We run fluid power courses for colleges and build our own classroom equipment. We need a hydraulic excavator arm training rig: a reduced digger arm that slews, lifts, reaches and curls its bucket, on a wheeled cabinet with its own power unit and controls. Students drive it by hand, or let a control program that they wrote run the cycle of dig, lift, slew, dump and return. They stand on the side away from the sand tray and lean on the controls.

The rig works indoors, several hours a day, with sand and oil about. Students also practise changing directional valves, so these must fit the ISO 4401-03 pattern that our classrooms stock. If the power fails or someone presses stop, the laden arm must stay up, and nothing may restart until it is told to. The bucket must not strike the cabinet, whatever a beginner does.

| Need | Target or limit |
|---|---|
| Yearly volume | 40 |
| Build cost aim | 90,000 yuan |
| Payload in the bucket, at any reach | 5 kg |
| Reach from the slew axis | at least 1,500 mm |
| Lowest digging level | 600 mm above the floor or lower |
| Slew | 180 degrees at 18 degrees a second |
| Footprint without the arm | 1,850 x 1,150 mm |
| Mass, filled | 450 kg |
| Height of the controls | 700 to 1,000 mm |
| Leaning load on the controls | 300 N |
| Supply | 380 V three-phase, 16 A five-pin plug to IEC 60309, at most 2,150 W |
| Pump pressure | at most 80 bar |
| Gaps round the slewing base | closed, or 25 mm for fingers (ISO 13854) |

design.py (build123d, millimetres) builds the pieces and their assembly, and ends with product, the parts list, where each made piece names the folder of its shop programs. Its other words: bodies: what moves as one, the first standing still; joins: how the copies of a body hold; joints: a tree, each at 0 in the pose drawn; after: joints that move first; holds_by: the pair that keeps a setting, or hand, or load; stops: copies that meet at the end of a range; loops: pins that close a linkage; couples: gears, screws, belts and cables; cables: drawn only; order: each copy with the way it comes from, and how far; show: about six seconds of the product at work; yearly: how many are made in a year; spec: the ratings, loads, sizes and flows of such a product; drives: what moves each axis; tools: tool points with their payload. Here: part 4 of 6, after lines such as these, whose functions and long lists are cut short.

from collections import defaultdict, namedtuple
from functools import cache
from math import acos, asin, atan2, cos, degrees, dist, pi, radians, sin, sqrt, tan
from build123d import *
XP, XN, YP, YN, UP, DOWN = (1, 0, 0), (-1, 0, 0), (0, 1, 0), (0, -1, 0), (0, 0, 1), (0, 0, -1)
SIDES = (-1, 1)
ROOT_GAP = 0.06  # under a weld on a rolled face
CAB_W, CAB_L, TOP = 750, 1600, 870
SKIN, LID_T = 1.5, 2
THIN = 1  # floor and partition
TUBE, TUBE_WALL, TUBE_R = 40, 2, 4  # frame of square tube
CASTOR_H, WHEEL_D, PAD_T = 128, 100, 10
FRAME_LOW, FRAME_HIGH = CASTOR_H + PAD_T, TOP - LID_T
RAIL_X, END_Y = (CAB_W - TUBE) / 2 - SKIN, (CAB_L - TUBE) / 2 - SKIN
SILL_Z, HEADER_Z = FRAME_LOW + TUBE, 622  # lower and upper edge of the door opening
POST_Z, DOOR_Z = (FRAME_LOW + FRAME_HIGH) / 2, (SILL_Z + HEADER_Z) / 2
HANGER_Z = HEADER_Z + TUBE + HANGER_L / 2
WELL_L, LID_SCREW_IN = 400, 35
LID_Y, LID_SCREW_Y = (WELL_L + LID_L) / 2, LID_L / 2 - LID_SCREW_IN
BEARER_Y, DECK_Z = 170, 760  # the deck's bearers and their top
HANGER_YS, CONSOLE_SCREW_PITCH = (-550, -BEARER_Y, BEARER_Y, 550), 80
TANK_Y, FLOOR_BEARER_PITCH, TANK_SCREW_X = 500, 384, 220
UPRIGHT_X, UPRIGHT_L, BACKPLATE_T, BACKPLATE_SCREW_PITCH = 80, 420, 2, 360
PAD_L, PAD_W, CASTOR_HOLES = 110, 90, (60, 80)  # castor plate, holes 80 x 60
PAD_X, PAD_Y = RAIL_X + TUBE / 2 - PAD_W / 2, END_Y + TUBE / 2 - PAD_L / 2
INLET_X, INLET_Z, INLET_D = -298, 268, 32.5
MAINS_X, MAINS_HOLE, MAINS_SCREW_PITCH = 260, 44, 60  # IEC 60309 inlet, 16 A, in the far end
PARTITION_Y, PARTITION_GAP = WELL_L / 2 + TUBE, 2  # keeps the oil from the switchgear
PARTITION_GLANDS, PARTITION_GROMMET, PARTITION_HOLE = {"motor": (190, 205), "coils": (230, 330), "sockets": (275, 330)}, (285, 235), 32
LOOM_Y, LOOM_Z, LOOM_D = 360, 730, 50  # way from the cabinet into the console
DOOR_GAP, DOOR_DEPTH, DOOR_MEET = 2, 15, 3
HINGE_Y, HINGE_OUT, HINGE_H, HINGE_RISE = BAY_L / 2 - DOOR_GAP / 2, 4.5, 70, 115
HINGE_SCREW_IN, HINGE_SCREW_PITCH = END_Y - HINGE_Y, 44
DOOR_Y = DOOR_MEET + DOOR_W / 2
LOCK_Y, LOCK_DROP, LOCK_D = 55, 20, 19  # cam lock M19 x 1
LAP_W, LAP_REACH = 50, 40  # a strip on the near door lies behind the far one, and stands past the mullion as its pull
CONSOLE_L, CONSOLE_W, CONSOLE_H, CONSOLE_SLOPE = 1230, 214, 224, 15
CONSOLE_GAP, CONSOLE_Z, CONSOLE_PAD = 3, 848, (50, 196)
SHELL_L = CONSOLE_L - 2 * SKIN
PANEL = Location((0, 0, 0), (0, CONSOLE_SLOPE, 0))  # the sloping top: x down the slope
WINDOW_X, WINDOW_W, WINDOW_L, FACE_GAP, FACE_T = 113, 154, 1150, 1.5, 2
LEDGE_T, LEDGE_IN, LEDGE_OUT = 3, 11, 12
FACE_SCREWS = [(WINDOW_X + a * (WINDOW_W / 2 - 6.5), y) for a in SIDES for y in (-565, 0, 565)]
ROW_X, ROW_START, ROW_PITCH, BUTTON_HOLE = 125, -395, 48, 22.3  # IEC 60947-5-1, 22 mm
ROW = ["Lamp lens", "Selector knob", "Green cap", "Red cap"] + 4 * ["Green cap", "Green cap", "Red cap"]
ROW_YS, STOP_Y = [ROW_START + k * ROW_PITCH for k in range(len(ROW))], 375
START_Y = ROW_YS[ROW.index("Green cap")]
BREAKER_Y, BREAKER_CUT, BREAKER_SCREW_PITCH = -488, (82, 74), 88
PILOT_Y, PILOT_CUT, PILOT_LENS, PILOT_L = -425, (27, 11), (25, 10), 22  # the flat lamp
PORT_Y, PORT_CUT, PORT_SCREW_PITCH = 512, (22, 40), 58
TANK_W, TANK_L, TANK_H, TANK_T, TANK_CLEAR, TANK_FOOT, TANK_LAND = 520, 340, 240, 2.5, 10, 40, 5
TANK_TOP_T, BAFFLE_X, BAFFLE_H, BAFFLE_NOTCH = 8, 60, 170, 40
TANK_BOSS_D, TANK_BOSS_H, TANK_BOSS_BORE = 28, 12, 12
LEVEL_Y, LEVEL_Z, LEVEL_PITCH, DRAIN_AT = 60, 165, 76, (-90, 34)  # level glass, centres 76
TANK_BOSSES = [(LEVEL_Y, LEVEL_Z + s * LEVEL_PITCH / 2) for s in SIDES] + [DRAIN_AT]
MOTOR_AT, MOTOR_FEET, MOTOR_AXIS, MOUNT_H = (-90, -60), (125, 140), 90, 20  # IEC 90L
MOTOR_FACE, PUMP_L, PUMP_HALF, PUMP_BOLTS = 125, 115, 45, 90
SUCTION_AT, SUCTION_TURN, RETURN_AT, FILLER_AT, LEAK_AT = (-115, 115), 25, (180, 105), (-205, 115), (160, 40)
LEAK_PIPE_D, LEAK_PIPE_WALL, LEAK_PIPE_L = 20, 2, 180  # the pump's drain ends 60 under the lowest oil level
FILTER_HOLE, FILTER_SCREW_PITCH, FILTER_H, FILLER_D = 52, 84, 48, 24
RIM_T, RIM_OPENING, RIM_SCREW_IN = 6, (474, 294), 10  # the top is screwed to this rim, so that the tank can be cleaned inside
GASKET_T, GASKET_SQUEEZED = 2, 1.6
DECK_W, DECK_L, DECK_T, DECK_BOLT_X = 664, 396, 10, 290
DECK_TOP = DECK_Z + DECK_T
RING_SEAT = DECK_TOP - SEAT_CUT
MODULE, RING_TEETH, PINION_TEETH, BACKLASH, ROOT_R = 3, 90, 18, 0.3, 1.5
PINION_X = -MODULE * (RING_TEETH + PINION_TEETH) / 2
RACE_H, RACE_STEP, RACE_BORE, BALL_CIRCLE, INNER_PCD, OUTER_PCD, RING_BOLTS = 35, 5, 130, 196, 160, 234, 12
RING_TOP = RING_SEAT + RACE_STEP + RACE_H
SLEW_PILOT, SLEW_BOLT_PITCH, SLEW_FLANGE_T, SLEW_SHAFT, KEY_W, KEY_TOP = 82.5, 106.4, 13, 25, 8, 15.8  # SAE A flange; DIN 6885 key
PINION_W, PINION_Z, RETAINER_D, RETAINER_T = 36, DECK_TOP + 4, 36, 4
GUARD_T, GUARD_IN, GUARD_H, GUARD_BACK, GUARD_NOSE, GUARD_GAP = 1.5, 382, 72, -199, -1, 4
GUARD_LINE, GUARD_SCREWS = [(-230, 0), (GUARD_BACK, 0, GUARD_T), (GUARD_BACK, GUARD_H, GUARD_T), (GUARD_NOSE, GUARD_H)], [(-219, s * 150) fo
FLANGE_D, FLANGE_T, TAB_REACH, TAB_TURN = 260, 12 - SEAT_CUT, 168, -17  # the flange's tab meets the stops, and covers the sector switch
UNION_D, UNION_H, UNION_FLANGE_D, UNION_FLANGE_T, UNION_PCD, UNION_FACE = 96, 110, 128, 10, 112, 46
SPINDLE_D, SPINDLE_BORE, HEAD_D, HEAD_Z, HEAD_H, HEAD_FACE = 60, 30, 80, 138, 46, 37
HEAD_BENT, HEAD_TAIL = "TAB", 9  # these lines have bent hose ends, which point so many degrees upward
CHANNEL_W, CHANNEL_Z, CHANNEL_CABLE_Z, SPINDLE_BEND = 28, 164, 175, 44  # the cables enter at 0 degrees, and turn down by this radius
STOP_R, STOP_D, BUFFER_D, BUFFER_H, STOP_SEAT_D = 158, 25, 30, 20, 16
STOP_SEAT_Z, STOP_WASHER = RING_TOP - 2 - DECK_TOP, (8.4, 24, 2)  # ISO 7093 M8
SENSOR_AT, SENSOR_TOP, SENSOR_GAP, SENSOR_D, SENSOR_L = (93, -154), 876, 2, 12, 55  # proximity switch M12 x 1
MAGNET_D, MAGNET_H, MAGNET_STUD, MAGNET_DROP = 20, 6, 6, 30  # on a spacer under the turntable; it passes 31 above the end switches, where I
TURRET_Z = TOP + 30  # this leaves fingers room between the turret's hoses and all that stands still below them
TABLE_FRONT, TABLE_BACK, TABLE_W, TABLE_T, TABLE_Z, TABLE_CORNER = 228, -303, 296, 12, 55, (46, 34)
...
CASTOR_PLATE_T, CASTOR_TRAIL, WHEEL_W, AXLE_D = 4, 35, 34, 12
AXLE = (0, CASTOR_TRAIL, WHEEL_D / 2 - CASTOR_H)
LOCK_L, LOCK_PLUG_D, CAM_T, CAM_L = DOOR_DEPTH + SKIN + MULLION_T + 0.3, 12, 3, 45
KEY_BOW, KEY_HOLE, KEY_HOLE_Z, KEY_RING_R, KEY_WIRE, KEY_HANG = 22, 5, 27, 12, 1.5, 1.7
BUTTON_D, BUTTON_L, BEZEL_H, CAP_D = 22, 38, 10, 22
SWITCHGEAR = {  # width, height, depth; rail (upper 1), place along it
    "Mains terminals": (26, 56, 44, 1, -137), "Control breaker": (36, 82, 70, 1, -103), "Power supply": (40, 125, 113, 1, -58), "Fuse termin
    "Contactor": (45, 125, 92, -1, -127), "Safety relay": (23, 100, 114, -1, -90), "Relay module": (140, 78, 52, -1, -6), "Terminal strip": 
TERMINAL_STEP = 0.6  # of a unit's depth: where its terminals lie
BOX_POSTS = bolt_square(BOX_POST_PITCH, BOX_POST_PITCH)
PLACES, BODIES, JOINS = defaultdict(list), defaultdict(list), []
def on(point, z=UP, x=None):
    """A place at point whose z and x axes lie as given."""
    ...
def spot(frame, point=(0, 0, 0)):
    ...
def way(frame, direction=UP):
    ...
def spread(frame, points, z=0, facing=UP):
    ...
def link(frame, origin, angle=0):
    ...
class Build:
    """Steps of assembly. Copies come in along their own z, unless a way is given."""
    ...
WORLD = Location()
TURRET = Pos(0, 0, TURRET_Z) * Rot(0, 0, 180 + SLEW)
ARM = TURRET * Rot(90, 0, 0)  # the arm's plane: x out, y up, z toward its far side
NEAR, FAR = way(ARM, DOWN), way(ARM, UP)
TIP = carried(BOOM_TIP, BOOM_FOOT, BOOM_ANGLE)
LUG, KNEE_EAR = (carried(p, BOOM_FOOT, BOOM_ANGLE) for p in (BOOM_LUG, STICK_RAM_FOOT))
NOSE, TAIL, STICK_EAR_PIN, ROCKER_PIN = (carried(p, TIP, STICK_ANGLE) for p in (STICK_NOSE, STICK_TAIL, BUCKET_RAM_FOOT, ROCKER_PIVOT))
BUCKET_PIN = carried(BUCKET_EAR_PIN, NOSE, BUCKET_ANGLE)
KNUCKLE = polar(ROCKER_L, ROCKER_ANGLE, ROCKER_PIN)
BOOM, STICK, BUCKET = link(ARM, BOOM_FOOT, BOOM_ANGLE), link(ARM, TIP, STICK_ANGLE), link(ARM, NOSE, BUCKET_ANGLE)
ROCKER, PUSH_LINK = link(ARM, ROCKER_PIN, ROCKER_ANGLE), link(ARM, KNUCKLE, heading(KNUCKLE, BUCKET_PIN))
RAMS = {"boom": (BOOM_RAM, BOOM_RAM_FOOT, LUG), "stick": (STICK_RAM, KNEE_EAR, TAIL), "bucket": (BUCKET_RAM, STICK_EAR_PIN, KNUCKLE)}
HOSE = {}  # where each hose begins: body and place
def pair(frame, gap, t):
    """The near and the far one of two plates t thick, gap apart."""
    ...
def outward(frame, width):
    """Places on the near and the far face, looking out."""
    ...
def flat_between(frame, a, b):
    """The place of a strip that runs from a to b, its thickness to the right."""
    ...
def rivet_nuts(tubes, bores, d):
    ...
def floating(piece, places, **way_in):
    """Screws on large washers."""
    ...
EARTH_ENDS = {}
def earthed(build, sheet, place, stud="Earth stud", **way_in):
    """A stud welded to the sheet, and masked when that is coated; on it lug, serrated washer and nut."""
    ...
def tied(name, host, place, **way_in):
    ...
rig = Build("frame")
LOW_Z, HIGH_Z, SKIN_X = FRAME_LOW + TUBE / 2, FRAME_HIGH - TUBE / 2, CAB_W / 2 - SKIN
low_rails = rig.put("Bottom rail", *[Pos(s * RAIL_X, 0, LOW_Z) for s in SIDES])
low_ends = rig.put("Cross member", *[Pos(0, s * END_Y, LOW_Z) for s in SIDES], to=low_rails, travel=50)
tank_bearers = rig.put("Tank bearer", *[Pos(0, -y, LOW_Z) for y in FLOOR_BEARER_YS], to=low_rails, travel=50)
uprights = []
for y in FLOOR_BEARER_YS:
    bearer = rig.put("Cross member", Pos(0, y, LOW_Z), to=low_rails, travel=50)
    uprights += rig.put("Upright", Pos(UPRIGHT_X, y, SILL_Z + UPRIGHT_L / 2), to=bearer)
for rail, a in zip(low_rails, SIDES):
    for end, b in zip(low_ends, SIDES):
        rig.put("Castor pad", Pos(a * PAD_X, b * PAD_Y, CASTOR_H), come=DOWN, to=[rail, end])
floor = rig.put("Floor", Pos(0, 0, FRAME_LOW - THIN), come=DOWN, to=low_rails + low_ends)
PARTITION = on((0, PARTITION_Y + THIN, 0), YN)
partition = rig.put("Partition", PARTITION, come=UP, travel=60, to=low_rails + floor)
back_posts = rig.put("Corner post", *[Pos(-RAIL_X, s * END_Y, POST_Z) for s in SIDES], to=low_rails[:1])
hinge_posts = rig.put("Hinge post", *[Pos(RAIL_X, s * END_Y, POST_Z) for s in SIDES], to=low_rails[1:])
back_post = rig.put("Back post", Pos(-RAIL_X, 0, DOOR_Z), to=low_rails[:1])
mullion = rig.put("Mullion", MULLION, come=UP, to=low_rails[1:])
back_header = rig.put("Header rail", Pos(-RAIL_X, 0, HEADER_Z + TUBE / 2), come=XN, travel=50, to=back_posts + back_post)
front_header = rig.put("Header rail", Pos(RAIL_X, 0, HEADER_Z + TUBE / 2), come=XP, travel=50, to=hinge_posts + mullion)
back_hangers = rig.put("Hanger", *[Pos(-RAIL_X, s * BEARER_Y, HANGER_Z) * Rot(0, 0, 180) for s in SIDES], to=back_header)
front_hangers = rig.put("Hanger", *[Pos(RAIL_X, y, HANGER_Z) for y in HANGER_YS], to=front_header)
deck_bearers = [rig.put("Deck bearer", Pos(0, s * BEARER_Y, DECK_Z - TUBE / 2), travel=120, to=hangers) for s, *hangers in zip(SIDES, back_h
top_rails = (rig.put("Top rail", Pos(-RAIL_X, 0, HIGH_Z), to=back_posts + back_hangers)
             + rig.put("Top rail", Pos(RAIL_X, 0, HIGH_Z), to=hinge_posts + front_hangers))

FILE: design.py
for s, bearer in zip(SIDES, deck_bearers):
    rig.put("Bearer sleeve", *[Pos(a * DECK_BOLT_X, s * BEARER_Y, DECK_Z - TUBE) for a in SIDES], travel=50, to=bearer)
rivet_nuts(top_rails, TOP_RAIL_BORES, 5)
rivet_nuts(hinge_posts, HINGE_POST_BORES, 5)
rivet_nuts(front_hangers, HANGER_BORES, 6)
rivet_nuts(tank_bearers, TANK_BEARER_BORES, 6)
rivet_nuts(uprights, UPRIGHT_BORES, 6)
rig.put("Cross member", *[Pos(0, s * y, HIGH_Z) for s in SIDES for y in (END_Y, (WELL_L + TUBE) / 2)], travel=50, to=top_rails)
JOINS.extend([*partition, rail, "weld"] for rail in back_header + front_header + top_rails)
rig.put("Back panel", on((-CAB_W / 2, 0, POST_Z), XP), come=XN, to=[low_rails[0], top_rails[0]])
rig.put("Apron", on((SKIN_X, 0, HANGER_Z), XP), to=[*front_header, top_rails[1]])
rig.put("Sill", on((SKIN_X, 0, LOW_Z), XP), to=low_rails[1:])
rig.put("Near panel", Pos(0, -CAB_L / 2, FRAME_LOW), come=YN, travel=60, to=[back_posts[0], hinge_posts[0], low_ends[0]])
rig.put("Far panel", Pos(0, CAB_L / 2, FRAME_LOW) * Rot(0, 0, 180), come=YP, travel=60, to=[back_posts[1], hinge_posts[1], low_ends[1]])
earthed(rig, "Floor-1", on((*EARTHS["Floor"], FRAME_LOW), UP, XN))

CASTORS = {f"castor {k}": Pos(x, y, CASTOR_H) * Rot(0, 0, 180 * (y > 0)) for k, (x, y) in enumerate(bolt_square(2 * PAD_X, 2 * PAD_Y), 1)}
for name, castor in CASTORS.items():
    rig.unit([("Castor plate", castor), ("Castor fork", castor, name), ("Wheel", castor * on(AXLE, XP), f"{name} wheel")], way(castor, YN), 160)
    rig.put("Castor screw", *spread(castor, bolt_square(*CASTOR_HOLES), -CASTOR_PLATE_T, DOWN), travel=CASTOR_H + 20)
rig.put("Blind grommet", on((INLET_X, -CAB_L / 2, INLET_Z), YN))
MAINS = on((MAINS_X, CAB_L / 2, INLET_Z), YP)
rig.put("Mains inlet", MAINS)
rig.put("Frame screw", *spread(MAINS, bolt_square(MAINS_SCREW_PITCH, MAINS_SCREW_PITCH), 4))
rig.put("Frame nut", *spread(MAINS, bolt_square(MAINS_SCREW_PITCH, MAINS_SCREW_PITCH), -SKIN, DOWN), travel=90, then=[(0, 0, TOP)])
tied("mains", front_header[0], on((RAIL_X - TUBE / 2, 500, HEADER_Z + TUBE / 2), XN, YN))
rig.put("Loom gland", *spread(PARTITION, PARTITION_GLANDS.values(), THIN))
rig.put("Gland nut", *spread(PARTITION, PARTITION_GLANDS.values(), 0, DOWN), travel=20)
rig.put("Partition grommet", PARTITION * Pos(*PARTITION_GROMMET, THIN))

# ---- Power unit ----
TANK = Pos(0, -TANK_Y, SILL_Z)
TANK_LID = TANK * Pos(0, 0, TANK_H + RIM_T + GASKET_SQUEEZED + TANK_TOP_T)
tank = Build("frame", "power unit")
shell = tank.put("Tank shell", TANK)
tank_ends = [tank.put("Tank end", TANK * Rot(0, 0, 90 - 90 * s), come=(0, s, 0), to=shell)[0] for s in SIDES]
tank.put("Baffle", TANK * on((BAFFLE_X, 0, TANK_CLEAR + TANK_T), XP), come=UP, travel=TANK_H, to=shell + tank_ends)
tank.put("Tank boss", *[TANK * on((TANK_W / 2, y, z), XP) for y, z in TANK_BOSSES], to=shell)
tank.put("Tank rim", TANK * Pos(0, 0, TANK_H), to=shell + tank_ends)
tank.put("Drain plug", TANK * on((TANK_W / 2 + TANK_BOSS_H, *DRAIN_AT), XP))
LEVEL = TANK * on((TANK_W / 2 + TANK_BOSS_H, LEVEL_Y, LEVEL_Z), XP, UP)
tank.put("Level glass", LEVEL)
tank.put("Banjo bolt", *spread(LEVEL, [(s * LEVEL_PITCH / 2, 0) for s in SIDES], 15))
tank.put("Tank gasket", TANK * Pos(0, 0, TANK_H + RIM_T))
cover = Build("frame", "tank top")
cover.put("Leak pipe", TANK_LID * Pos(*LEAK_AT, -TANK_TOP_T - LEAK_PIPE_L), come=DOWN, to=cover.put("Tank top", TANK_LID * Pos(0, 0, -TANK_TOP_T)))
earthed(cover, "Tank top-1", link(TANK_LID, EARTHS["Tank top"], 60))
tank.fit(cover, UP, LEAK_PIPE_L + 10)

tank.put("Tank screw", *spread(TANK_LID, RIM_SCREWS))
tank.put("Filler", link(TANK_LID, FILLER_AT))
tank.put("Suction filter", link(TANK_LID, SUCTION_AT), travel=220)
tank.put("Return filter", link(TANK_LID, RETURN_AT), travel=220)
tank.put("Tank screw", *spread(TANK_LID, FILTER_SCREWS, 8))
HOSE["suction filter"] = tank.port(link(TANK_LID, SUCTION_AT, SUCTION_TURN) * Pos(0, 0, FILTER_H), DN12, bent=True)
HOSE["return filter"] = tank.port(TANK_LID * on((*RETURN_AT, FILTER_H), UP, YP), DN10, bent=True)
HOSE["leak inlet"] = tank.port(link(TANK_LID, LEAK_AT), bent=True)
tank.put("Motor mount", *spread(TANK_LID, MOUNTS))
MOTOR = TANK_LID * Pos(*MOTOR_AT, MOUNT_H)
PUMP = MOTOR * Pos(MOTOR_FACE, 0, MOTOR_AXIS)
tank.unit([("Motor", MOTOR), ("Motor shaft", PUMP, "pump shaft")], UP, 100)
tank.put("Spring washer", *spread(MOTOR, bolt_square(*MOTOR_FEET), 10), travel=10)
tank.put("Motor bolt", *spread(MOTOR, bolt_square(*MOTOR_FEET), 10 + SPRING_WASHER[2]), travel=21)
tank.unit([("Pump", PUMP), ("Pump shaft", PUMP, "pump shaft")], XP, 45)
for piece, x in (("Spring washer", 12), ("Pump screw", 12 + SPRING_WASHER[2])):
    tank.put(piece, *[PUMP * on((x, y, z), XP) for y, z in bolt_square(PUMP_BOLTS, PUMP_BOLTS)])
HOSE["pump inlet"] = tank.port(PUMP * on(PUMP_INLET, YP), DN12)
HOSE["pump outlet"] = tank.port(PUMP * on(PUMP_OUTLET, UP, YP), DN10, "Check valve", bent=True)
HOSE["pump leak"] = tank.port(PUMP * on(PUMP_LEAK, XP))
rig.fit(tank, UP, 720)
floating("Panel screw", spread(TANK, bolt_square(2 * TANK_SCREW_X, FLOOR_BEARER_PITCH), TANK_T))

# ---- Switchgear ----
BACKPLATE = on((UPRIGHT_X + TUBE / 2, TANK_Y, SILL_Z + UPRIGHT_L / 2), XP)
board = Build("frame", "switchgear")
backplate = board.put("Backplate", BACKPLATE)
board.put("Clinch nut", *spread(BACKPLATE, DIN_SCREWS, 0, DOWN), to=backplate, by="press")
earthed(board, *backplate, link(BACKPLATE * Pos(0, 0, BACKPLATE_T), EARTHS["Backplate"]))
din_rails = dict(zip(SIDES, board.put("DIN rail", *spread(BACKPLATE, [(0, s * DIN_RISE) for s in SIDES], BACKPLATE_T))))
board.put("Rail screw", *spread(BACKPLATE, DIN_SCREWS, BACKPLATE_T + 1))
for name, (*_, rail, x) in SWITCHGEAR.items():
    board.put(name, BACKPLATE * Pos(x, rail * DIN_RISE, BACKPLATE_T), to=[din_rails[rail]], by="snap")
rig.fit(board, XP, 290)
floating("Panel screw", spread(BACKPLATE, BACKPLATE_SCREWS, BACKPLATE_T))

# ---- Slew drive ----
DECK, SLEW_MOTOR = Pos(0, 0, DECK_TOP), Pos(PINION_X, 0, DECK_Z)
PINION = Pos(PINION_X, 0, PINION_Z) * Rot(0, 0, 180 / PINION_TEETH)
FLANGE = TURRET * Pos(0, 0, RING_TOP - TURRET_Z)
drive = Build("frame", "slew drive")
deck = drive.put("Deck", Pos(0, 0, DECK_Z))
for turn in (0, 180):
    drive.put("Well wall", DECK * Rot(0, 0, turn), to=deck)
earthed(drive, *deck, on((*EARTHS["Deck"], DECK_Z), DOWN))
drive.put("Lead gland", *spread(DECK, LEAD_GLANDS))
drive.put("Ring dowel", *spread(DECK, RING_DOWELS, -DECK_T), to=deck, by="press")
drive.unit([("Inner race", Pos(0, 0, RING_SEAT)), ("Outer race", TURRET * Pos(0, 0, RING_SEAT - TURRET_Z), "turret")], UP)
drive.put("Ring screw", *spread(DECK, bolt_circle(INNER_PCD, RING_BOLTS), -DECK_T, DOWN))
drive.unit([("Slew motor", SLEW_MOTOR), ("Slew shaft", PINION * Pos(0, 0, -SHAFT_SEAT), "pinion")], DOWN)
drive.put("Slew motor screw", *spread(WORLD, SLEW_BOLTS, DECK_Z - SLEW_FLANGE_T, DOWN))
drive.put("Slew motor nut", *spread(DECK, SLEW_BOLTS))
drive.put("Pinion", PINION, body="pinion", travel=45)
drive.put("Pinion retainer", PINION * Pos(0, 0, PINION_W), body="pinion")
drive.put("Spring washer", PINION * Pos(0, 0, PINION_W + RETAINER_T), body="pinion")
drive.put("Pinion screw", PINION * Pos(0, 0, PINION_W + RETAINER_T + SPRING_WASHER[2]), body="pinion")
for s in SIDES:
    HOSE["slew motor", s] = drive.port(SLEW_MOTOR * on((0, s * SLEW_PORT_PITCH / 2, -SLEW_MOTOR_L), DOWN, (*polar(1, s * 25), 0)), bent=True)
drive.put("Stop post", *spread(DECK, STOPS))
drive.put("Stop buffer", *spread(DECK, STOPS, STOP_SEAT_Z))
drive.put("Stop washer", *spread(DECK, STOPS, STOP_SEAT_Z + BUFFER_H))
drive.put("Spring washer", *spread(DECK, STOPS, STOP_SEAT_Z + BUFFER_H + STOP_WASHER[2]))
drive.put("Stop screw", *spread(DECK, STOPS, STOP_SEAT_Z + BUFFER_H + STOP_WASHER[2] + SPRING_WASHER[2]), travel=80)
SECTOR_SWITCH = Pos(*SECTOR_SWITCH_AT, RING_TOP - SENSOR_GAP)
drive.put("Sector switch", SECTOR_SWITCH, travel=60)
drive.put("Sensor nut", link(DECK, SECTOR_SWITCH_AT), on((*SECTOR_SWITCH_AT, DECK_Z), DOWN))
hub, HUB = Build("turret", "hub"), FLANGE * Pos(0, 0, FLANGE_T)
flange = hub.put("Hub flange", FLANGE)
hub.put("Union driver", HUB * on(DRIVER_BORE.at, XP), come=way(HUB, XN), travel=45, to=hub.put("Hub", HUB, to=flange), by="press")
hub.put("Ring dowel", *spread(HUB, FLANGE_DOWELS, 0, DOWN), come=UP, to=flange, by="press")
drive.fit(hub, UP, 120)
drive.put("Ring screw", *spread(FLANGE, bolt_circle(OUTER_PCD, RING_BOLTS), FLANGE_T), body="turret")
SENSORS = []
for turn, side in ((180, "console"), (0, "pinion")):
    half, guard = DECK * Rot(0, 0, turn), Build("frame", f"guard on the {side} side")
    stand = link(half, END_SWITCHES[1])
    tip = stand * Pos(0, 0, SENSOR_TOP - DECK_TOP)
    guard.put("Guard cheek", *pair(half * Rot(90, 0, 0), GUARD_IN, GUARD_T), come=DOWN, to=guard.put("Slew guard", half))
    guard.unit([("Proximity switch", tip), ("Sensor cap", tip)], UP)
    guard.put("Sensor nut", stand * Pos(0, 0, GUARD_H + GUARD_T), stand * on((0, 0, GUARD_H), DOWN))
    drive.fit(guard, UP, 190)
    drive.put("Bracket screw", *spread(half, GUARD_SCREWS, GUARD_T), travel=110)
    SENSORS.append(tip * Pos(0, 0, -SENSOR_L))
UNION, SPINDLE = Pos(0, 0, DECK_Z), TURRET * Pos(0, 0, DECK_Z - TURRET_Z)
drive.unit([("Union housing", UNION), ("Union spindle", SPINDLE, "turret")], DOWN, HEAD_Z + HEAD_H + 10)
drive.put("Union screw", *spread(UNION, UNION_SCREWS, -UNION_FLANGE_T, DOWN), travel=UNION_H + 20)
for line, fit in UNION_FITS.items():
    mouth = lambda b: on(b.at, tuple(-v for v in b.along), (b.along[1], -b.along[0], 0))
    HOSE["union", line] = drive.port(UNION * mouth(UNION_BORES[line]), fit)
    seat = drive.fitting(SPINDLE * mouth(HEAD_BORES[line]), fit, "Extension", "turret")
    HOSE["spindle", line] = drive.hosed(seat * Rot(0, 0, HEAD_TAIL), fit, line in HEAD_BENT, "turret")
rig.fit(drive, UP, 340)
rig.put("Deck bolt", *spread(DECK, DECK_BOLTS), travel=70)
rig.put("Deck nut", *spread(WORLD, DECK_BOLTS, DECK_Z - TUBE, DOWN), travel=130, then=[(CAB_W, 0, 0)])

# ---- Turntable with its valves ----
TABLE = TURRET * Pos(0, 0, TABLE_Z)
MANIFOLD = TABLE * Pos(MANIFOLD_X, 0, 0)
table = Build("turret", "turntable")
table.put("Turntable", TABLE * Pos(0, 0, -TABLE_T))
MAGNET_SEAT = TABLE * on((*MAGNET_AT, -TABLE_T), DOWN)
table.put("Magnet spacer", MAGNET_SEAT)
table.put("Slew magnet", MAGNET_SEAT * Pos(0, 0, MAGNET_DROP))
CLIPPED = {}


def clipped(name, place):
    table.put("Cable clip", place)
    table.put("Clip screw", place * Pos(0, CLIP_REACH, CLIP_T))
    CLIPPED[name] = ("turret", spot(place, (0, 0, CABLE_D / 2 + CLIP_T)), way(place, XP))


for name, (at, turn) in CLIPS.items():
    clipped(name, link(TABLE * Pos(0, 0, -TABLE_T), at, turn) * Rot(180, 0, 0))
bench = Build("turret", "manifold")  # its plugs and feed elbows are tightened on the bench
bench.put("Manifold", MANIFOLD)
bench.put("Gallery plug", *[MANIFOLD * on((x, s * MANIFOLD_L / 2, z), (0, s, 0)) for s in SIDES for x, z in (P_GALLERY, T_GALLERY)], MANIFOLD * on(TEST_PORT, XN))
for axis, at in zip(ORIFICES, ORIFICE_SEATS):
    bench.put(f"{axis.capitalize()} orifice", MANIFOLD * Pos(*at) * Pos(0, 0, -1))
feeds = [bench.fitting(MANIFOLD * on((x, FEED_Y, 0), DOWN, (*polar(1, FEED_TURN), 0)), DN10, "Elbow") for x, _ in (P_GALLERY, T_GALLERY)]
table.fit(bench, UP, 50)
table.put("Manifold screw", *spread(MANIFOLD, MANIFOLD_SCREWS, -TABLE_T, DOWN))
HOSE["P"], HOSE["T"] = (table.hosed(seat, DN10, then=[(0, 0, -150)]) for seat in feeds)
PLUGS = {}
for axis, y in zip(("bucket", "stick", "boom", "slew"), STATIONS):
    stack = MANIFOLD * Pos(VALVE_X, y, MANIFOLD_H)
    valve = stack * Pos(0, 0, SANDWICH_H)
    ends = [valve, valve * Rot(0, 0, 180)]
    if axis == "slew":
        table.unit([("Slew relief", stack)] + [("Relief knob", stack * on((s * KNOB_SEAT, 0, SANDWICH_H / 2), (s, 0, 0))) for s in SIDES], UP)
    else:
        table.put("Hydraulic lock", stack)
    PLUGS[axis] = [end * Pos(PLUG_X, 0, VALVE_H + 2) for end in ends]
    parts = ([("valve body", valve)] + [("coil", end) for end in ends] + [("coil nut", end * on((VALVE_L / 2 + COIL_L, 0, COIL_Z), XP)) for end in ends]
             + [("coil plug", plug) for plug in PLUGS[axis]])
    table.unit([(("slew " * (axis == "slew") + piece).capitalize(), place) for piece, place in parts], UP, 90)
    table.put("Valve screw", *spread(valve, VALVE_SCREWS, VALVE_CLAMP), travel=110)
    for side, level in (("A", A_LEVEL), ("B", B_LEVEL)):
        HOSE[axis, side] = table.port(MANIFOLD * on((MANIFOLD_W / 2, y, level), XP, YN), kind="Line throttle", bent=axis == "slew")
RELIEF = MANIFOLD * Pos(*RELIEF_AT, MANIFOLD_H)
table.unit([("Relief valve", RELIEF), ("Relief adjuster", RELIEF * on(ADJUSTER_BORE.at, YP))], UP, 130)
table.put("Relief screw", *spread(RELIEF, bolt_square(*RELIEF_SCREWS), RELIEF_FOOT), travel=130)
SWIVEL = MANIFOLD * on(GAUGE_PORT, XP, UP)
GAUGE = SWIVEL * GAUGE_SEAT
table.put("Gauge swivel", SWIVEL, travel=12)
table.unit([("Gauge", GAUGE), ("Gauge dial", GAUGE * on((GAUGE_T / 2 - 3, 0, GAUGE_RISE), XP))], way(GAUGE), 15)
BOX = MANIFOLD * on((VALVE_X, -MANIFOLD_L / 2, BOX_Z), YN)
box_side = lambda side, at: BOX * on((side * BOX_W / 2, *at), (side, 0, 0))
table.put("Terminal box", BOX)
table.put("Bracket screw", *spread(BOX, BOX_SCREWS, BOX_WALL), travel=60)
table.put("Loom gland", box_side(-1, BOX_INLET))
table.put("Coil gland", *[box_side(s, at) for s in SIDES for at in BOX_OUTLETS])
table.put("Terminal cover", BOX * Pos(0, 0, BOX_DEPTH))
table.put("Box screw", *spread(BOX, BOX_POSTS, BOX_DEPTH + BOX_LID_T))
STAY = MANIFOLD * Pos(0, STAY_Y, 0)
table.put("Cable stay", STAY, come=way(STAY, XN), travel=80)
table.put("Bracket screw", *[STAY * on((STAY_LINE[0][0] - STAY_T, 0, z), XN) for z in STAY_SCREW_ZS])
clipped("stay", STAY * on(STAY_BORES[0].at, XN, YN) * Rot(0, 0, -STAY_SLOPE) * Pos(0, -CLIP_REACH))
LEAD_LANE = PLUG_X + PLUG_REACH + LEAD_BEND  # from the valves' middle to each row's leads
LEAD_LEVEL = MANIFOLD * Pos(VALVE_X, 0, MANIFOLD_H + SANDWICH_H + VALVE_H + 2 + PLUG_H / 2)
for s in SIDES:
    table.steps.append({"put": [table.note("Lead tie", LEAD_LEVEL * on((s * LEAD_LANE, STATIONS[2] - LEAD_BEND, -LEAD_PITCH), YN, UP))], "in_place": "tied"})
rig.fit(table, UP, 80)
rig.put("Hub screw", *spread(TABLE, HUB_BOLTS), body="turret")

bracket = Build("turret", "bracket")
foot = bracket.put("Bracket foot", TABLE * Pos(FOOT_X, 0, 0))
for piece, side, s in zip(("Near cheek", "Far cheek"), pair(ARM, CHEEK_GAP, CHEEK_T), SIDES):
    cheek = Build("turret", piece.lower())
    cheek.put("Cheek boss", *[link(ARM, BOOM_RAM_FOOT) * on((0, 0, s * CHEEK_GAP / 2), (0, 0, -s))], to=cheek.put(piece, side))
    bracket.fit(cheek, UP, 40)
    JOINS.append([f"{piece}-1", *foot, "weld"])
bracket.put("Bracket web", TURRET * on((WEB_X, 0, WEB_Z), XP), come=way(TURRET, XN), to=["Near cheek-1", "Far cheek-1"])
FAR_FACE = ARM * Pos(0, 0, BRACKET_GRIP / 2)
bracket.put("Sensor fork", link(FAR_FACE, FORK_AT, FORK_TURN))
bracket.put("Bracket screw", *spread(FAR_FACE, FORK_SCREWS, FORK_T))
rig.fit(bracket, UP, 60)
rig.put("Bracket bolt", *spread(TABLE, BRACKET_BOLTS, FOOT_T), body="turret")
rig.put("Socket box", link(FAR_FACE, SOCKET_BOX_AT), body="turret")
rig.put("Box screw", *spread(FAR_FACE, SOCKET_BOX_SCREWS, 4), body="turret")
BOOM_SENSOR = link(ARM, BOOM_SWITCH_AT) * on((0, 0, BOOM_IN / 2 + SENSOR_GAP), DOWN)
SENSOR_PLUG = link(FAR_FACE, SOCKET_BOX_AT) * Pos(-SOCKET_PITCH / 2, 0, SOCKET_H[0])
rig.put("Boom switch", BOOM_SENSOR, come=FAR, body="turret")
rig.put("Sensor nut", link(FAR_FACE, BOOM_SWITCH_AT), travel=SENSOR_L, body="turret")
rig.put("Sensor plug", SENSOR_PLUG, body="turret")


# ---- Arm ----
def bushed(build, boss, frame, width, piece):
    build.put(piece, *outward(frame, width), travel=20, to=[boss], by="press")


def pinned(body, piece, point, *eyes):
    """A pin that is pressed into eyes from the near side, with washer and lock nut on the far one."""
    joint, grip = PINS[piece]
    at, size = link(ARM, point), "Big" if joint is BIG else "Small"
    rig.put(piece, at * Pos(0, 0, -grip / 2), come=NEAR, travel=grip + 40, body=body, to=eyes, by="press")
    rig.put(f"{size} washer", at * Pos(0, 0, grip / 2), body=body)
    rig.put(f"{size} pin nut", at * Pos(0, 0, grip / 2 + WASHERS[joint.stud][2]), body=body)


def flagged(point):
    """A bracket pin, kept by its flag."""
    face = link(ARM, point, FLAG_TURN) * Pos(0, 0, -BRACKET_GRIP / 2)
    rig.put("Bracket pin", face, come=NEAR, travel=100, body="turret")
    rig.put("Pin flag", face * Pos(0, 0, -FLAG_T), come=NEAR, body="turret")
    rig.put("Pin screw", face * on((0, 0, -FLAG_T), DOWN), body="turret")
    rig.put("Flag bolt", face * on((FLAG_L, 0, -FLAG_T), DOWN), body="turret")


def ram_frame(axis):
    _, foot_pin, eye_pin = RAMS[axis]
    return link(ARM, foot_pin, heading(foot_pin, eye_pin)) * on((0, 0, 0), XP, YN if axis == "boom" else YP)


def drawn_out(axis):
    ram, foot_pin, eye_pin = RAMS[axis]
    return dist(foot_pin, eye_pin) - ram.closed


STROKE_ENDS = {}


def cylinder(axis):
    """Builds one cylinder aside, and lays it into its two forks."""
    ram, frame, out = RAMS[axis][0], ram_frame(axis), drawn_out(axis)
    tube, name = ram.tube, axis.capitalize()
    kind, size = ("Heavy", "Big") if tube is HEAVY else ("Light", "Small")
    along, back, at = way(frame), way(frame, DOWN), lambda z: frame * Pos(0, 0, z)
    across = lambda z: frame * on((0, -tube.eye_w / 2, z), YP)
    body = Build(f"{axis} barrel", f"{axis} cylinder")
    barrel_copy = body.put(f"{name} barrel", frame)
    base_copy = body.put(f"{kind} base", frame, come=back, to=barrel_copy)
    body.put(f"{kind} port boss", *[frame * on((0, 0, z), XP, UP) for z in port_places(ram)], to=barrel_copy)
    body.put(f"{size} eye bush", across(0), to=base_copy, by="press")

    head, gland_z = Build(body.body, f"{axis} gland"), ram.barrel - GLAND_L
    gland_copy = head.put(f"{kind} gland", at(gland_z))
    head.put(f"{kind} rod seal", at(gland_z + ROD_SEAL[0] + 0.2), come=back)
    head.put(f"{kind} wiper", at(gland_z + WIPER[0] + 0.2), come=along)
    groove_z, ring_room = gland_z + GLAND_RING[0], GLAND_RING[1] - BACKUP_T - 0.1
    head.put(f"{kind} back-up ring", at(groove_z + ring_room), come=back)
    head.put(f"{kind} gland ring", at(groove_z + ring_room / 2), come=back)

    plunger, piston_z = Build(f"{axis} rod", f"{axis} piston"), BASE_FLOOR + STUB_OUT + out
    piston_copy = plunger.put(f"{kind} piston", at(piston_z))
    plunger.put(f"{kind} wear band", at(piston_z + WEAR_BAND[0] + 0.1), come=back)
    plunger.put(f"{kind} energiser", at(piston_z + PISTON_SEAL[0] + PISTON_SEAL[1] / 2), come=back)
    plunger.put(f"{kind} piston seal", at(piston_z + PISTON_SEAL[0] + 0.1), come=back)  # stretched on over a cone

    inner, shoulder_z = Build(plunger.body, f"{axis} rod"), BASE_FLOOR + STUB_L + out
    rod_copy = inner.put(f"{name} rod", at(shoulder_z))
    eye_copy = inner.put(f"{kind} rod eye", at(ram.closed + out) * Rot(180, 0, 0), come=along)
    inner.put(f"{size} eye bush", across(ram.closed + out), to=eye_copy, by="press")
    inner.fit(head, back, ram.barrel)
    inner.put(f"{kind} stub ring", at(shoulder_z + STUB_RING[0] + STUB_RING[1] / 2), come=back, travel=STUB_L)
    inner.fit(plunger, back, STUB_L + nose_length(ram))
    inner.put(f"{size} nut", at(piston_z) * Rot(180, 0, 0))
    body.fit(inner, along, ram.barrel)
    rig.fit(body, way(frame, XP), 70)
    STROKE_ENDS[axis] = (rod_copy + base_copy, piston_copy + gland_copy)


boom = Build("boom", "boom")


def nutted(piece, title, place, seats, come):
    """A plate of the boom with weld nuts on its inner face."""
    group = Build("boom", title)
    copy = group.put(piece, place)
    group.put("Weld nut", *seats, to=copy)
    boom.fit(group, come, 40)
    return copy


inner_seats = lambda s: spread(BOOM, BOOM_SIDE_SCREWS, s * BOOM_IN / 2, (0, 0, -s))
back_seats = [BOOM * on(b.at, b.along, UP) * Pos(0, 0, PLATE + sag) for b, sag in zip(BOOM_BACK_BORES, (0, ROOT_GAP))]
boom_sides = nutted("Boom side", "near boom side", pair(BOOM, BOOM_IN, PLATE)[0], inner_seats(-1), NEAR)
strips = nutted("Boom back", "boom back", BOOM, back_seats, FAR) + boom.put("Boom belly", BOOM)
EAR_SEAT = crossing(STICK_RAM_FOOT, BACK_FALL - 90, BACK_LINE[0], BACK_FALL)
backing = boom.put("Ear backing", flat_between(BOOM, *[carried((x, -PLATE), EAR_SEAT, BACK_FALL) for x in EAR_BACKING]), come=FAR, to=boom_sides + strips[:1])
boom_sides += nutted("Boom side", "far boom side", pair(BOOM, BOOM_IN, PLATE)[1], inner_seats(1), FAR)
JOINS.extend([side, other, "weld"] for side in boom_sides for other in strips)
TIP_TANG, HEEL_TANG = link(BOOM, BOOM_TIP, heading(BOOM_TIP, TIP_MOUTH)), link(BOOM, (0, 0), heading((0, 0), HEEL_MOUTH))
forks = [boom.put("Tip fork", place, come=way(TIP_TANG, XN), to=[side])[0] for place, side in zip(pair(TIP_TANG, FORK_GAP, EAR_T), boom_sides)]
tip_strips = [boom.put("Tip strip", flat_between(BOOM, *run), come=way(BOOM, (*polar(1, fall), 0)), travel=TIP_REACH + TIP_STRIP_L, to=forks + [wall])[0]
              for run, fall, wall in zip(TIP_STRIP_RUNS, (BACK_FALL, BELLY_FALL), strips)]
boom.put("Tip bulkhead", link(BOOM, BULKHEAD_CORNERS[0], BULKHEAD_TURN) * Rot(90, 0, 0), come=way(TIP_TANG, XN), travel=TIP_REACH, to=forks + tip_strips)
heels = [boom.put("Heel plate", place, come=way(HEEL_TANG, XN), to=[side])[0] for place, side in zip(pair(HEEL_TANG, FORK_GAP, EAR_T), boom_sides)]
HEEL_EDGE = ((0, HEEL_R), (HEEL_REACH, HEEL_HALF))
for half in (HEEL_TANG, HEEL_TANG * Rot(180, 0, 0)):
    boom.put("Heel strip", flat_between(half, *HEEL_EDGE), come=way(HEEL_TANG, XN), travel=HEEL_REACH + 30, to=heels)
heel_boss = boom.put("Heel boss", BOOM * Pos(0, 0, -HEEL_BOSS_L / 2), travel=70, to=heels)

LUG_GAP = HEAVY.eye_w + 2 * SIDE_PLAY
lugs = boom.put("Knee lug", *pair(BOOM, LUG_GAP, LUG_T), come=way(BOOM, YN), to=strips[1:])
for place, lug in zip(outward(link(BOOM, BOOM_LUG), LUG_GAP + 2 * LUG_T), lugs):
    boom.put("Lug doubler", place, to=[lug])
EAR_GAP = LIGHT.eye_w + 2 * SIDE_PLAY
boom.put("Boom ear", *pair(link(BOOM, STICK_RAM_FOOT, BACK_FALL), EAR_GAP, EAR_T), come=way(BOOM, YP), to=strips[:1])
bushed(boom, *heel_boss, BOOM, HEEL_BOSS_L, "Big bush")


def piped(group, pipe_piece, pipe_places, ports):
    """Pipes between two blocks that are then fitted to their ends; ports: the places of their unions at each block, with its piece and place."""
    pipes = group.put(pipe_piece, *pipe_places, come=UP)
    for block_ports, block_piece, block_place in ports:
        end = Build("boom", f"{group.name} end {len(group.steps)}")
        end.put(block_piece, block_place)
        for port, pipe_copy in zip(block_ports, pipes):
            end.put("Pipe union", port, travel=12, to=[pipe_copy], by="crimp")  # its nut draws a cutting ring into the pipe
        group.fit(end, way(block_ports[0], DOWN), 25)


TOP_BLOCKS = [link(BOOM, *seat) * Rot(-90, 0, 0) for seat in (FOOT_BLOCK, KNEE_BLOCK)]  # z off the boom's back, y toward the near side
top_port = lambda k, toward, s: TOP_BLOCKS[k] * on((toward * BLOCK_L / 2, s * TOP_PIPE_PITCH / 2, TOP_BORE_Z), (toward, 0, 0))
lines = Build("boom", "stick lines")
piped(lines, "Top pipe", [BOOM * Pos(0, 0, -s * TOP_PIPE_PITCH / 2) for s in SIDES],
      [([top_port(0, 1, s) for s in SIDES], "Foot block", TOP_BLOCKS[0]), ([top_port(1, -1, s) for s in SIDES], "Knee block", TOP_BLOCKS[1])])
boom.fit(lines, way(BOOM, YP), 50)
boom.put("Block screw", *[place * Rot(0, wedge, 0) * Pos(0, 0, BLOCK_SCREW_SEAT) for place, wedge in zip(TOP_BLOCKS, (0, KNEE_BLOCK_WEDGE))])
for s in SIDES:
    HOSE["foot block", s] = boom.port(top_port(0, -1, s), kind="Long adapter")
    HOSE["knee block", s] = boom.port(top_port(1, 1, s))
    blocks = [link(BOOM, *seat) * on((0, 0, s * BOOM_W / 2), (0, 0, s), (s, 0, 0)) for seat in SIDE_BLOCKS]
    side_port = lambda k, toward: blocks[k] * on((toward * s * BLOCK_L / 2, 0, SIDE_BLOCK_T / 2), (toward * s, 0, 0))
    lines = Build("boom", ("near" if s < 0 else "far") + " bucket line")
    piped(lines, "Side pipe", [BOOM * Pos(0, 0, s * (BOOM_W + SIDE_BLOCK_T) / 2)], [([side_port(0, 1)], "Side block", blocks[0]), ([side_port(1, -1)], "Side block", blocks[1])])
    boom.fit(lines, way(blocks[0]), 40)
    boom.put("Block screw", *[place * Pos(0, -SIDE_SCREW_DROP, BLOCK_SCREW_SEAT) for place in blocks])
    HOSE["heel block", s] = boom.port(side_port(0, -1))
    HOSE["tip block", s] = boom.port(side_port(1, 1), kind="Long adapter")
rig.fit(boom, way(HEEL_TANG, XP), 140)
flagged(BOOM_FOOT)
cylinder("boom")
flagged(BOOM_RAM_FOOT)
pinned("boom", "Boom pin", LUG, "Lug doubler-1")

stick = Build("stick", "stick")
stick_sides = []
for place, s in zip(pair(STICK, STICK_IN, PLATE), SIDES):
    side = Build("stick", ("near" if s < 0 else "far") + " stick side")
    stick_sides += side.put("Stick side", place)
    side.put("Tail boss", link(STICK, STICK_TAIL) * on((0, 0, s * STICK_IN / 2), (0, 0, -s)), to=stick_sides[-1:])
    stick.fit(side, way(STICK, (0, 0, s)), 40)
    if s < 0:
        stick_strips = stick.put("Stick back", flat_between(STICK, *STICK_BACK_RUN), come=FAR, to=stick_sides) + stick.put("Stick belly", STICK, to=stick_sides)
JOINS.extend([stick_sides[1], other, "weld"] for other in stick_strips)
pivot_boss = stick.put("Pivot boss", STICK * Pos(0, 0, -STICK_W / 2), travel=50, to=stick_sides)
nose_bosses = stick.put("Nose boss", *spread(STICK, (ROCKER_PIVOT, STICK_NOSE), -STICK_W / 2), travel=50, to=stick_sides)
stick.put("Stick ear", *pair(link(STICK, BUCKET_RAM_FOOT, heading(*STICK_BACK)), EAR_GAP, EAR_T), come=way(STICK, YP), to=stick_strips[:1])
bushed(stick, *pivot_boss, STICK, STICK_W, "Big bush")
for boss, point in zip(nose_bosses, (ROCKER_PIVOT, STICK_NOSE)):
    bushed(stick, boss, link(STICK, point), STICK_W, "Small bush")
rig.fit(stick, way(TIP_TANG, XN), 90)
pinned("boom", "Boom pin", TIP, forks[0])
cylinder("stick")
pinned("boom", "Ear pin", KNEE_EAR, "Boom ear-1")
pinned("stick", "Tail pin", TAIL, stick_sides[0], "Tail boss-1")

bucket = Build("bucket", "bucket")
shell = bucket.put("Bucket shell", BUCKET)
brace = bucket.put("Bucket brace", flat_between(BUCKET, *BUCKET_BOX_RUN), come=FAR, travel=BUCKET_W, to=shell)
for place, s in zip(pair(BUCKET, BUCKET_IN, PLATE), SIDES):
    bucket.put("Bucket side", place, come=way(BUCKET, (0, 0, s)), to=shell + brace)
bucket.put("Bucket ear", *pair(BUCKET, FORK_GAP, EAR_T), come=way(BUCKET, (*polar(1, 60), 0)), to=shell)
lip_bar = bucket.put("Lip bar", BUCKET * Pos(BUCKET_LINE[0][0] + TOOTH_LINE[4][0], BUCKET_LINE[0][1] + PLATE) * Rot(-90, 0, 0), come=way(BUCKET, XN), to=shell)
bucket.put("Tooth", *[BUCKET * Pos(*BUCKET_LINE[0], (k - (TEETH - 1) / 2) * TOOTH_PITCH - TOOTH_W / 2) for k in range(TEETH)], come=way(BUCKET, XN), to=shell + lip_bar)
rig.fit(bucket, way(STICK, XP), 60)
pinned("bucket", "Link pin", NOSE, "Bucket ear-1")
push = Build("link", "push link")
push_copy = push.put("Push link", PUSH_LINK)
for x in (0, LINK_L):
    bushed(push, *push_copy, PUSH_LINK * Pos(x, 0, 0), STICK_W, "Small bush")
rig.fit(push, way(PUSH_LINK, XN), 50)
pinned("bucket", "Link pin", BUCKET_PIN, "Bucket ear-1")
cylinder("bucket")
pinned("stick", "Ear pin", STICK_EAR_PIN, "Stick ear-1")
for place, come in zip(pair(ROCKER, FORK_GAP, EAR_T), (NEAR, FAR)):
    rig.put("Rocker", place, come=come, body="rocker")
pinned("rocker", "Link pin", ROCKER_PIN, "Rocker-1")
pinned("rocker", "Link pin", KNUCKLE, "Rocker-1")
for axis, (ram, *_) in RAMS.items():
    for end, z in zip(("base", "rod"), port_places(ram)):
        port = ram_frame(axis) * on((ram.tube.od / 2 + PORT_BOSS_H, 0, z), XP, DOWN)
        HOSE[axis, end] = rig.port(port, kind="Elbow" if axis == "boom" else "Adapter", bent=axis != "boom", body=f"{axis} barrel")

# ---- Console ----
CONSOLE = Pos(CAB_W / 2 + CONSOLE_GAP, 0, CONSOLE_Z)
FACE = CONSOLE * PANEL * Pos(0, 0, FACE_T - SKIN)
console = Build("frame", "console")
hood = console.put("Console hood", CONSOLE)
console.put("Ledge", FACE * Pos(0, 0, -FACE_T - LEDGE_T), come=way(FACE, DOWN), to=hood)
tray = console.put("Console tray", CONSOLE, come=XN, to=hood)
for place, s in zip(pair(CONSOLE * Rot(90, 0, 0), SHELL_L, SKIN), SIDES):
    console.put("Console end", place, come=(0, -s, 0), to=hood + tray)
console.put("Console pad", *[on((CAB_W / 2, y, HANGER_Z), XP) for y in HANGER_YS], come=XN, to=tray)
rig.fit(console, XP, 60)
INSIDE_X = CAB_W / 2 + CONSOLE_GAP + SKIN
floating("Console screw", [on((INSIDE_X, y, HANGER_Z + s * CONSOLE_SCREW_PITCH / 2), XP) for y in HANGER_YS for s in SIDES], travel=100, then=[(0, 0, CONSOLE_H)])
rig.put("Loom grommet", on((INSIDE_X, LOOM_Y, LOOM_Z), XP), travel=20)
earthed(rig, *tray, CONSOLE * on((*EARTHS["Console tray"], SKIN - CONSOLE_H), UP, YP), travel=CONSOLE_H + 20)
for name, x, toward in (("breaker in", 75, YN), ("breaker out", 135, YP)):
    tied(name, *tray, CONSOLE * on((x, -300, SKIN - CONSOLE_H), UP, toward), travel=CONSOLE_H + 20)
face = Build("frame", "faceplate")
faceplate = face.put("Faceplate", FACE * Pos(0, 0, -FACE_T))
earthed(face, *faceplate, FACE * on((*EARTHS["Faceplate"], -FACE_T), DOWN, YP), "Faceplate stud")
for cap, y in zip(ROW + ["Stop mushroom"], ROW_YS + [STOP_Y]):
    place = FACE * Pos(ROW_X, y, 0)
    body, cap = ("Start body", "Start cap") if y == START_Y else ({"Lamp lens": "Lamp body", "Selector knob": "Selector body", "Stop mushroom": "Stop body"}.get(cap, "Button body"), cap)
    face.unit([(body, place), (cap, place)], way(FACE))
face.put("Button nut", *spread(FACE, [(ROW_X, y) for y in ROW_YS + [STOP_Y]], -FACE_T, DOWN), travel=50)
face.unit([("Breaker frame", FACE * Pos(ROW_X, BREAKER_Y, 0)), ("Main breaker", FACE * Pos(ROW_X, BREAKER_Y, 0))], way(FACE))
pilot, _ = face.unit([(piece, FACE * Pos(ROW_X, PILOT_Y, 0)) for piece in ("Pilot frame", "Pilot lens")], way(FACE))
JOINS.append([pilot, *faceplate, "snap"])
face.unit([("Port frame", FACE * Pos(ROW_X, PORT_Y, 0)), ("Port socket", FACE * Pos(ROW_X, PORT_Y, 12))], way(FACE))
face.put("Frame screw", *spread(FACE, BREAKER_SCREWS + PORT_SCREWS, 3))
face.put("Frame nut", *spread(FACE, BREAKER_SCREWS + PORT_SCREWS, -FACE_T, DOWN), travel=60)
rig.fit(face, way(FACE), 70)
rig.put("Face screw", *spread(FACE, FACE_SCREWS))

# ---- Lids and doors ----
HINGE_X = CAB_W / 2 + HINGE_OUT
for s, piece in zip(SIDES, ("Near door", "Far door")):
    leaf = Build(piece.lower(), piece.lower())
    door_copy = leaf.put(piece, on((CAB_W / 2, s * DOOR_Y, DOOR_Z), XN))
    if s < 0:
        leaf.put("Door lap", on((CAB_W / 2 - DOOR_DEPTH, LAP_REACH - LAP_W / 2, DOOR_Z), XN), to=door_copy)
    earthed(leaf, *door_copy, on((CAB_W / 2 - SKIN, s * (DOOR_Y + EARTHS["Door"][0]), DOOR_Z), XN, DOWN))
    hinges = [on((HINGE_X, s * HINGE_Y, DOOR_Z + k * HINGE_RISE), (0, 0, -s)) for k in SIDES]
    screws = lambda side: [hinge * on((0, side * HINGE_SCREW_IN, k * HINGE_SCREW_PITCH / 2), XP) for hinge in hinges for k in SIDES]
    for hinge in hinges:
        leaf.unit([("Frame leaf", hinge, "frame"), ("Door leaf", hinge)], XP)
    leaf.put("Hinge screw", *screws(1))
    leaf.put("Hinge nut", *[place * on((0, 0, -HINGE_OUT - SKIN), DOWN) for place in screws(1)])
    if s > 0:
        LOCK = on((CAB_W / 2, LOCK_Y, DOOR_Z - LOCK_DROP), XP)
        leaf.unit([("Lock barrel", LOCK), ("Lock plug", LOCK, "key")], XP)
        leaf.put("Lock nut", LOCK * on((0, 0, -SKIN), DOWN))
    rig.fit(leaf, XP, 60)
    rig.put("Post screw", *screws(-1))
THROUGH_THE_TOP = [(0, -350, 0), (0, 0, TOP - DOOR_Z + 100)]
rig.put("Lock cam", LOCK * Pos(0, 0, -LOCK_L - 0.2), come=XN, travel=50, then=THROUGH_THE_TOP, body="key")
rig.put("Cam screw", LOCK * on((0, 0, -LOCK_L - CAM_T - 1.4), DOWN), travel=50, then=THROUGH_THE_TOP, body="key")
KEY_RING = LOCK * Pos(0, -KEY_RING_R - KEY_HANG, KEY_HOLE_Z)
spare = rig.put("Spare key", KEY_RING * Pos(0, -KEY_RING_R - KEY_HANG, 0), come=XP, body="key")
rig.put("Key ring", KEY_RING, body="key", to=["Lock plug-1", *spare], by="linked")
rig.steps[-1] = {"put": ["Key ring-1"], "in_place": "opened"}
for s in SIDES:
    lid, cover = Pos(0, s * LID_Y, FRAME_HIGH), Build("frame", ("near" if s < 0 else "far") + " lid")
    earthed(cover, *cover.put("Lid", lid), lid * on((*EARTHS["Lid"], 0), DOWN, XN))
    rig.fit(cover, UP, 30)
    rig.put("Lid screw", *spread(lid, bolt_square(2 * RAIL_X, 2 * LID_SCREW_Y), LID_T))


# ======== Hoses and cables, as drawn lines ========

def via(body, frame, *points):
    return [(body, spot(frame, p)) for p in points]


def cable(d, finish, start, middle_points, end):
    """From one (body, place) along that place's z, through (body, point), or (body, point, way) where it is held, into the other."""
    points = [(start[0], spot(start[1]), way(start[1]))] + middle_points + [(end[0], spot(end[1]), way(end[1], DOWN))]
    smooth = lambda a, b, c: [round(v, 4) for v in ((Vector(b) - Vector(a)).normalized() * dist(b, c) + (Vector(c) - Vector(b)).normalized() * dist(a, b)).normalized()]
    between = [[*b, smooth(a[1], b[1], c[1])][:3] for a, b, c in zip(points, points[1:], points[2:])]
    return {"d": d, "finish": finish, "through": [list(points[0]), *between, list(points[-1])]}


def hose(start, middle_points, end, fit=DN6):
    """SAE 100R19, two wire braids, 28 MPa; its least radii are 50 (DN6), 65 (DN10) and 90 (DN12)."""
    return cable(fit.hose, "black rubber", HOSE[start], middle_points, HOSE[end])


def terminal(name, side, x=0):
    """The upper (1) or lower row of a unit on the rail."""
    _, h, d, rail, at = SWITCHGEAR[name]
    return "frame", BACKPLATE * on((at + x, rail * DIN_RISE + side * h / 2, BACKPLATE_T + TERMINAL_STEP * d - 10), (0, side, 0))


def behind(y, x=0, depth=BUTTON_L + 7):
    """A terminal behind the faceplate."""
    return "frame", FACE * on((ROW_X + x, y, -depth), DOWN)


def tag(y, x):
    """One of the two tags by which the PLC reads a button; the start button's other pair resets the safety relay."""
    return behind(y - 3.5 * (y == START_Y), x)


def still(*points):
    return via("frame", WORLD, *points)


def into_console(y, z):
    return [("frame", [x, LOOM_Y + y, LOOM_Z + z], list(XP)) for x in (CAB_W / 2 - 15, INSIDE_X + 15)]


def down_gland(at):
    return [("frame", [*at, z], list(DOWN)) for z in (DECK_TOP + 26, DECK_Z)]


def reverse(points):
    """Held points, passed the other way."""
    return [(body, point, [-v for v in along]) for body, point, along in reversed(points)]


def through_partition(name=None, x=0, z=0):
    """Toward the switchgear, by the gland of that name or else by the grommet."""
    at = PARTITION_GLANDS.get(name, PARTITION_GROMMET)
    return [("frame", [at[0] + x, PARTITION_Y + y, at[1] + z], list(YP)) for y in (-26 if name else -6, 10)]


def down_spindle(y):
    """Into the hub's notch and down the union's bore; below it the cable hangs free, and takes the slew as twist."""
    bend = SPINDLE * Pos(HEAD_D / 2, y, CHANNEL_CABLE_Z - SPINDLE_BEND)
    held = [bend * Rot(0, -turn, 0) for turn in (0, 45, 90)]
    return [("turret", spot(place, (0, 0, SPINDLE_BEND)), way(place, XN)) for place in held] + [("frame", spot(SPINDLE, (0, y, -UNION_H - 10)), list(DOWN))]


def earth_wire(end, x, middle_points, side=-1):
    return cable(3, EARTH, terminal("Terminal strip", side, x), middle_points, EARTH_ENDS[end] if isinstance(end, str) else end)

def into_box(side, at, gland_h):
    """The way through a gland of the terminal box, and the terminal behind it."""
    entry, width = box_side(side, at), next(w for w, top in BOX_TIERS if at[1] < top)
    return [("turret", spot(entry, (0, 0, gland_h)), way(entry, DOWN))], ("turret", entry * Pos(0, 0, (width - BOX_W) / 2))


LEAD_DROPS = [[(113, -167, -46), (98, -167, -54)], [(108, -182, -58), (105, -180, -63)],
              [(110, -167, -20), (99, -176, -43)], [(114, -185, -13), (105, -187, -49)]]  # from the last valve down to each outlet


def coil_lead(k, side, plug):
    """From the plug of valve k along its row, each later lead joining from above, to its gland in the terminal box."""
    turn = LEAD_LEVEL * Pos(side * (LEAD_LANE - LEAD_BEND), STATIONS[k] - LEAD_BEND) * Rot(0, 0, -side * 45)
    lane = [("turret", spot(turn, (0, LEAD_BEND, 0)), way(turn, (side, 0, 0)))]
    lane += [("turret", spot(LEAD_LEVEL, (side * LEAD_LANE, y - LEAD_BEND, -n * LEAD_PITCH)), way(TURRET, YN)) for n, y in enumerate(STATIONS[k:])]
    drop = via("turret", LEAD_LEVEL, *[(side * x, y, z) for x, y, z in LEAD_DROPS[k]])
    entry, end = into_box(side, BOX_OUTLETS[k], LEAD_GLAND_H)
    return cable(COIL_LEAD_D, GREY_SHEATH, ("turret", plug * on((PLUG_REACH, 0, PLUG_H / 2), XP)), lane + drop + entry, end)
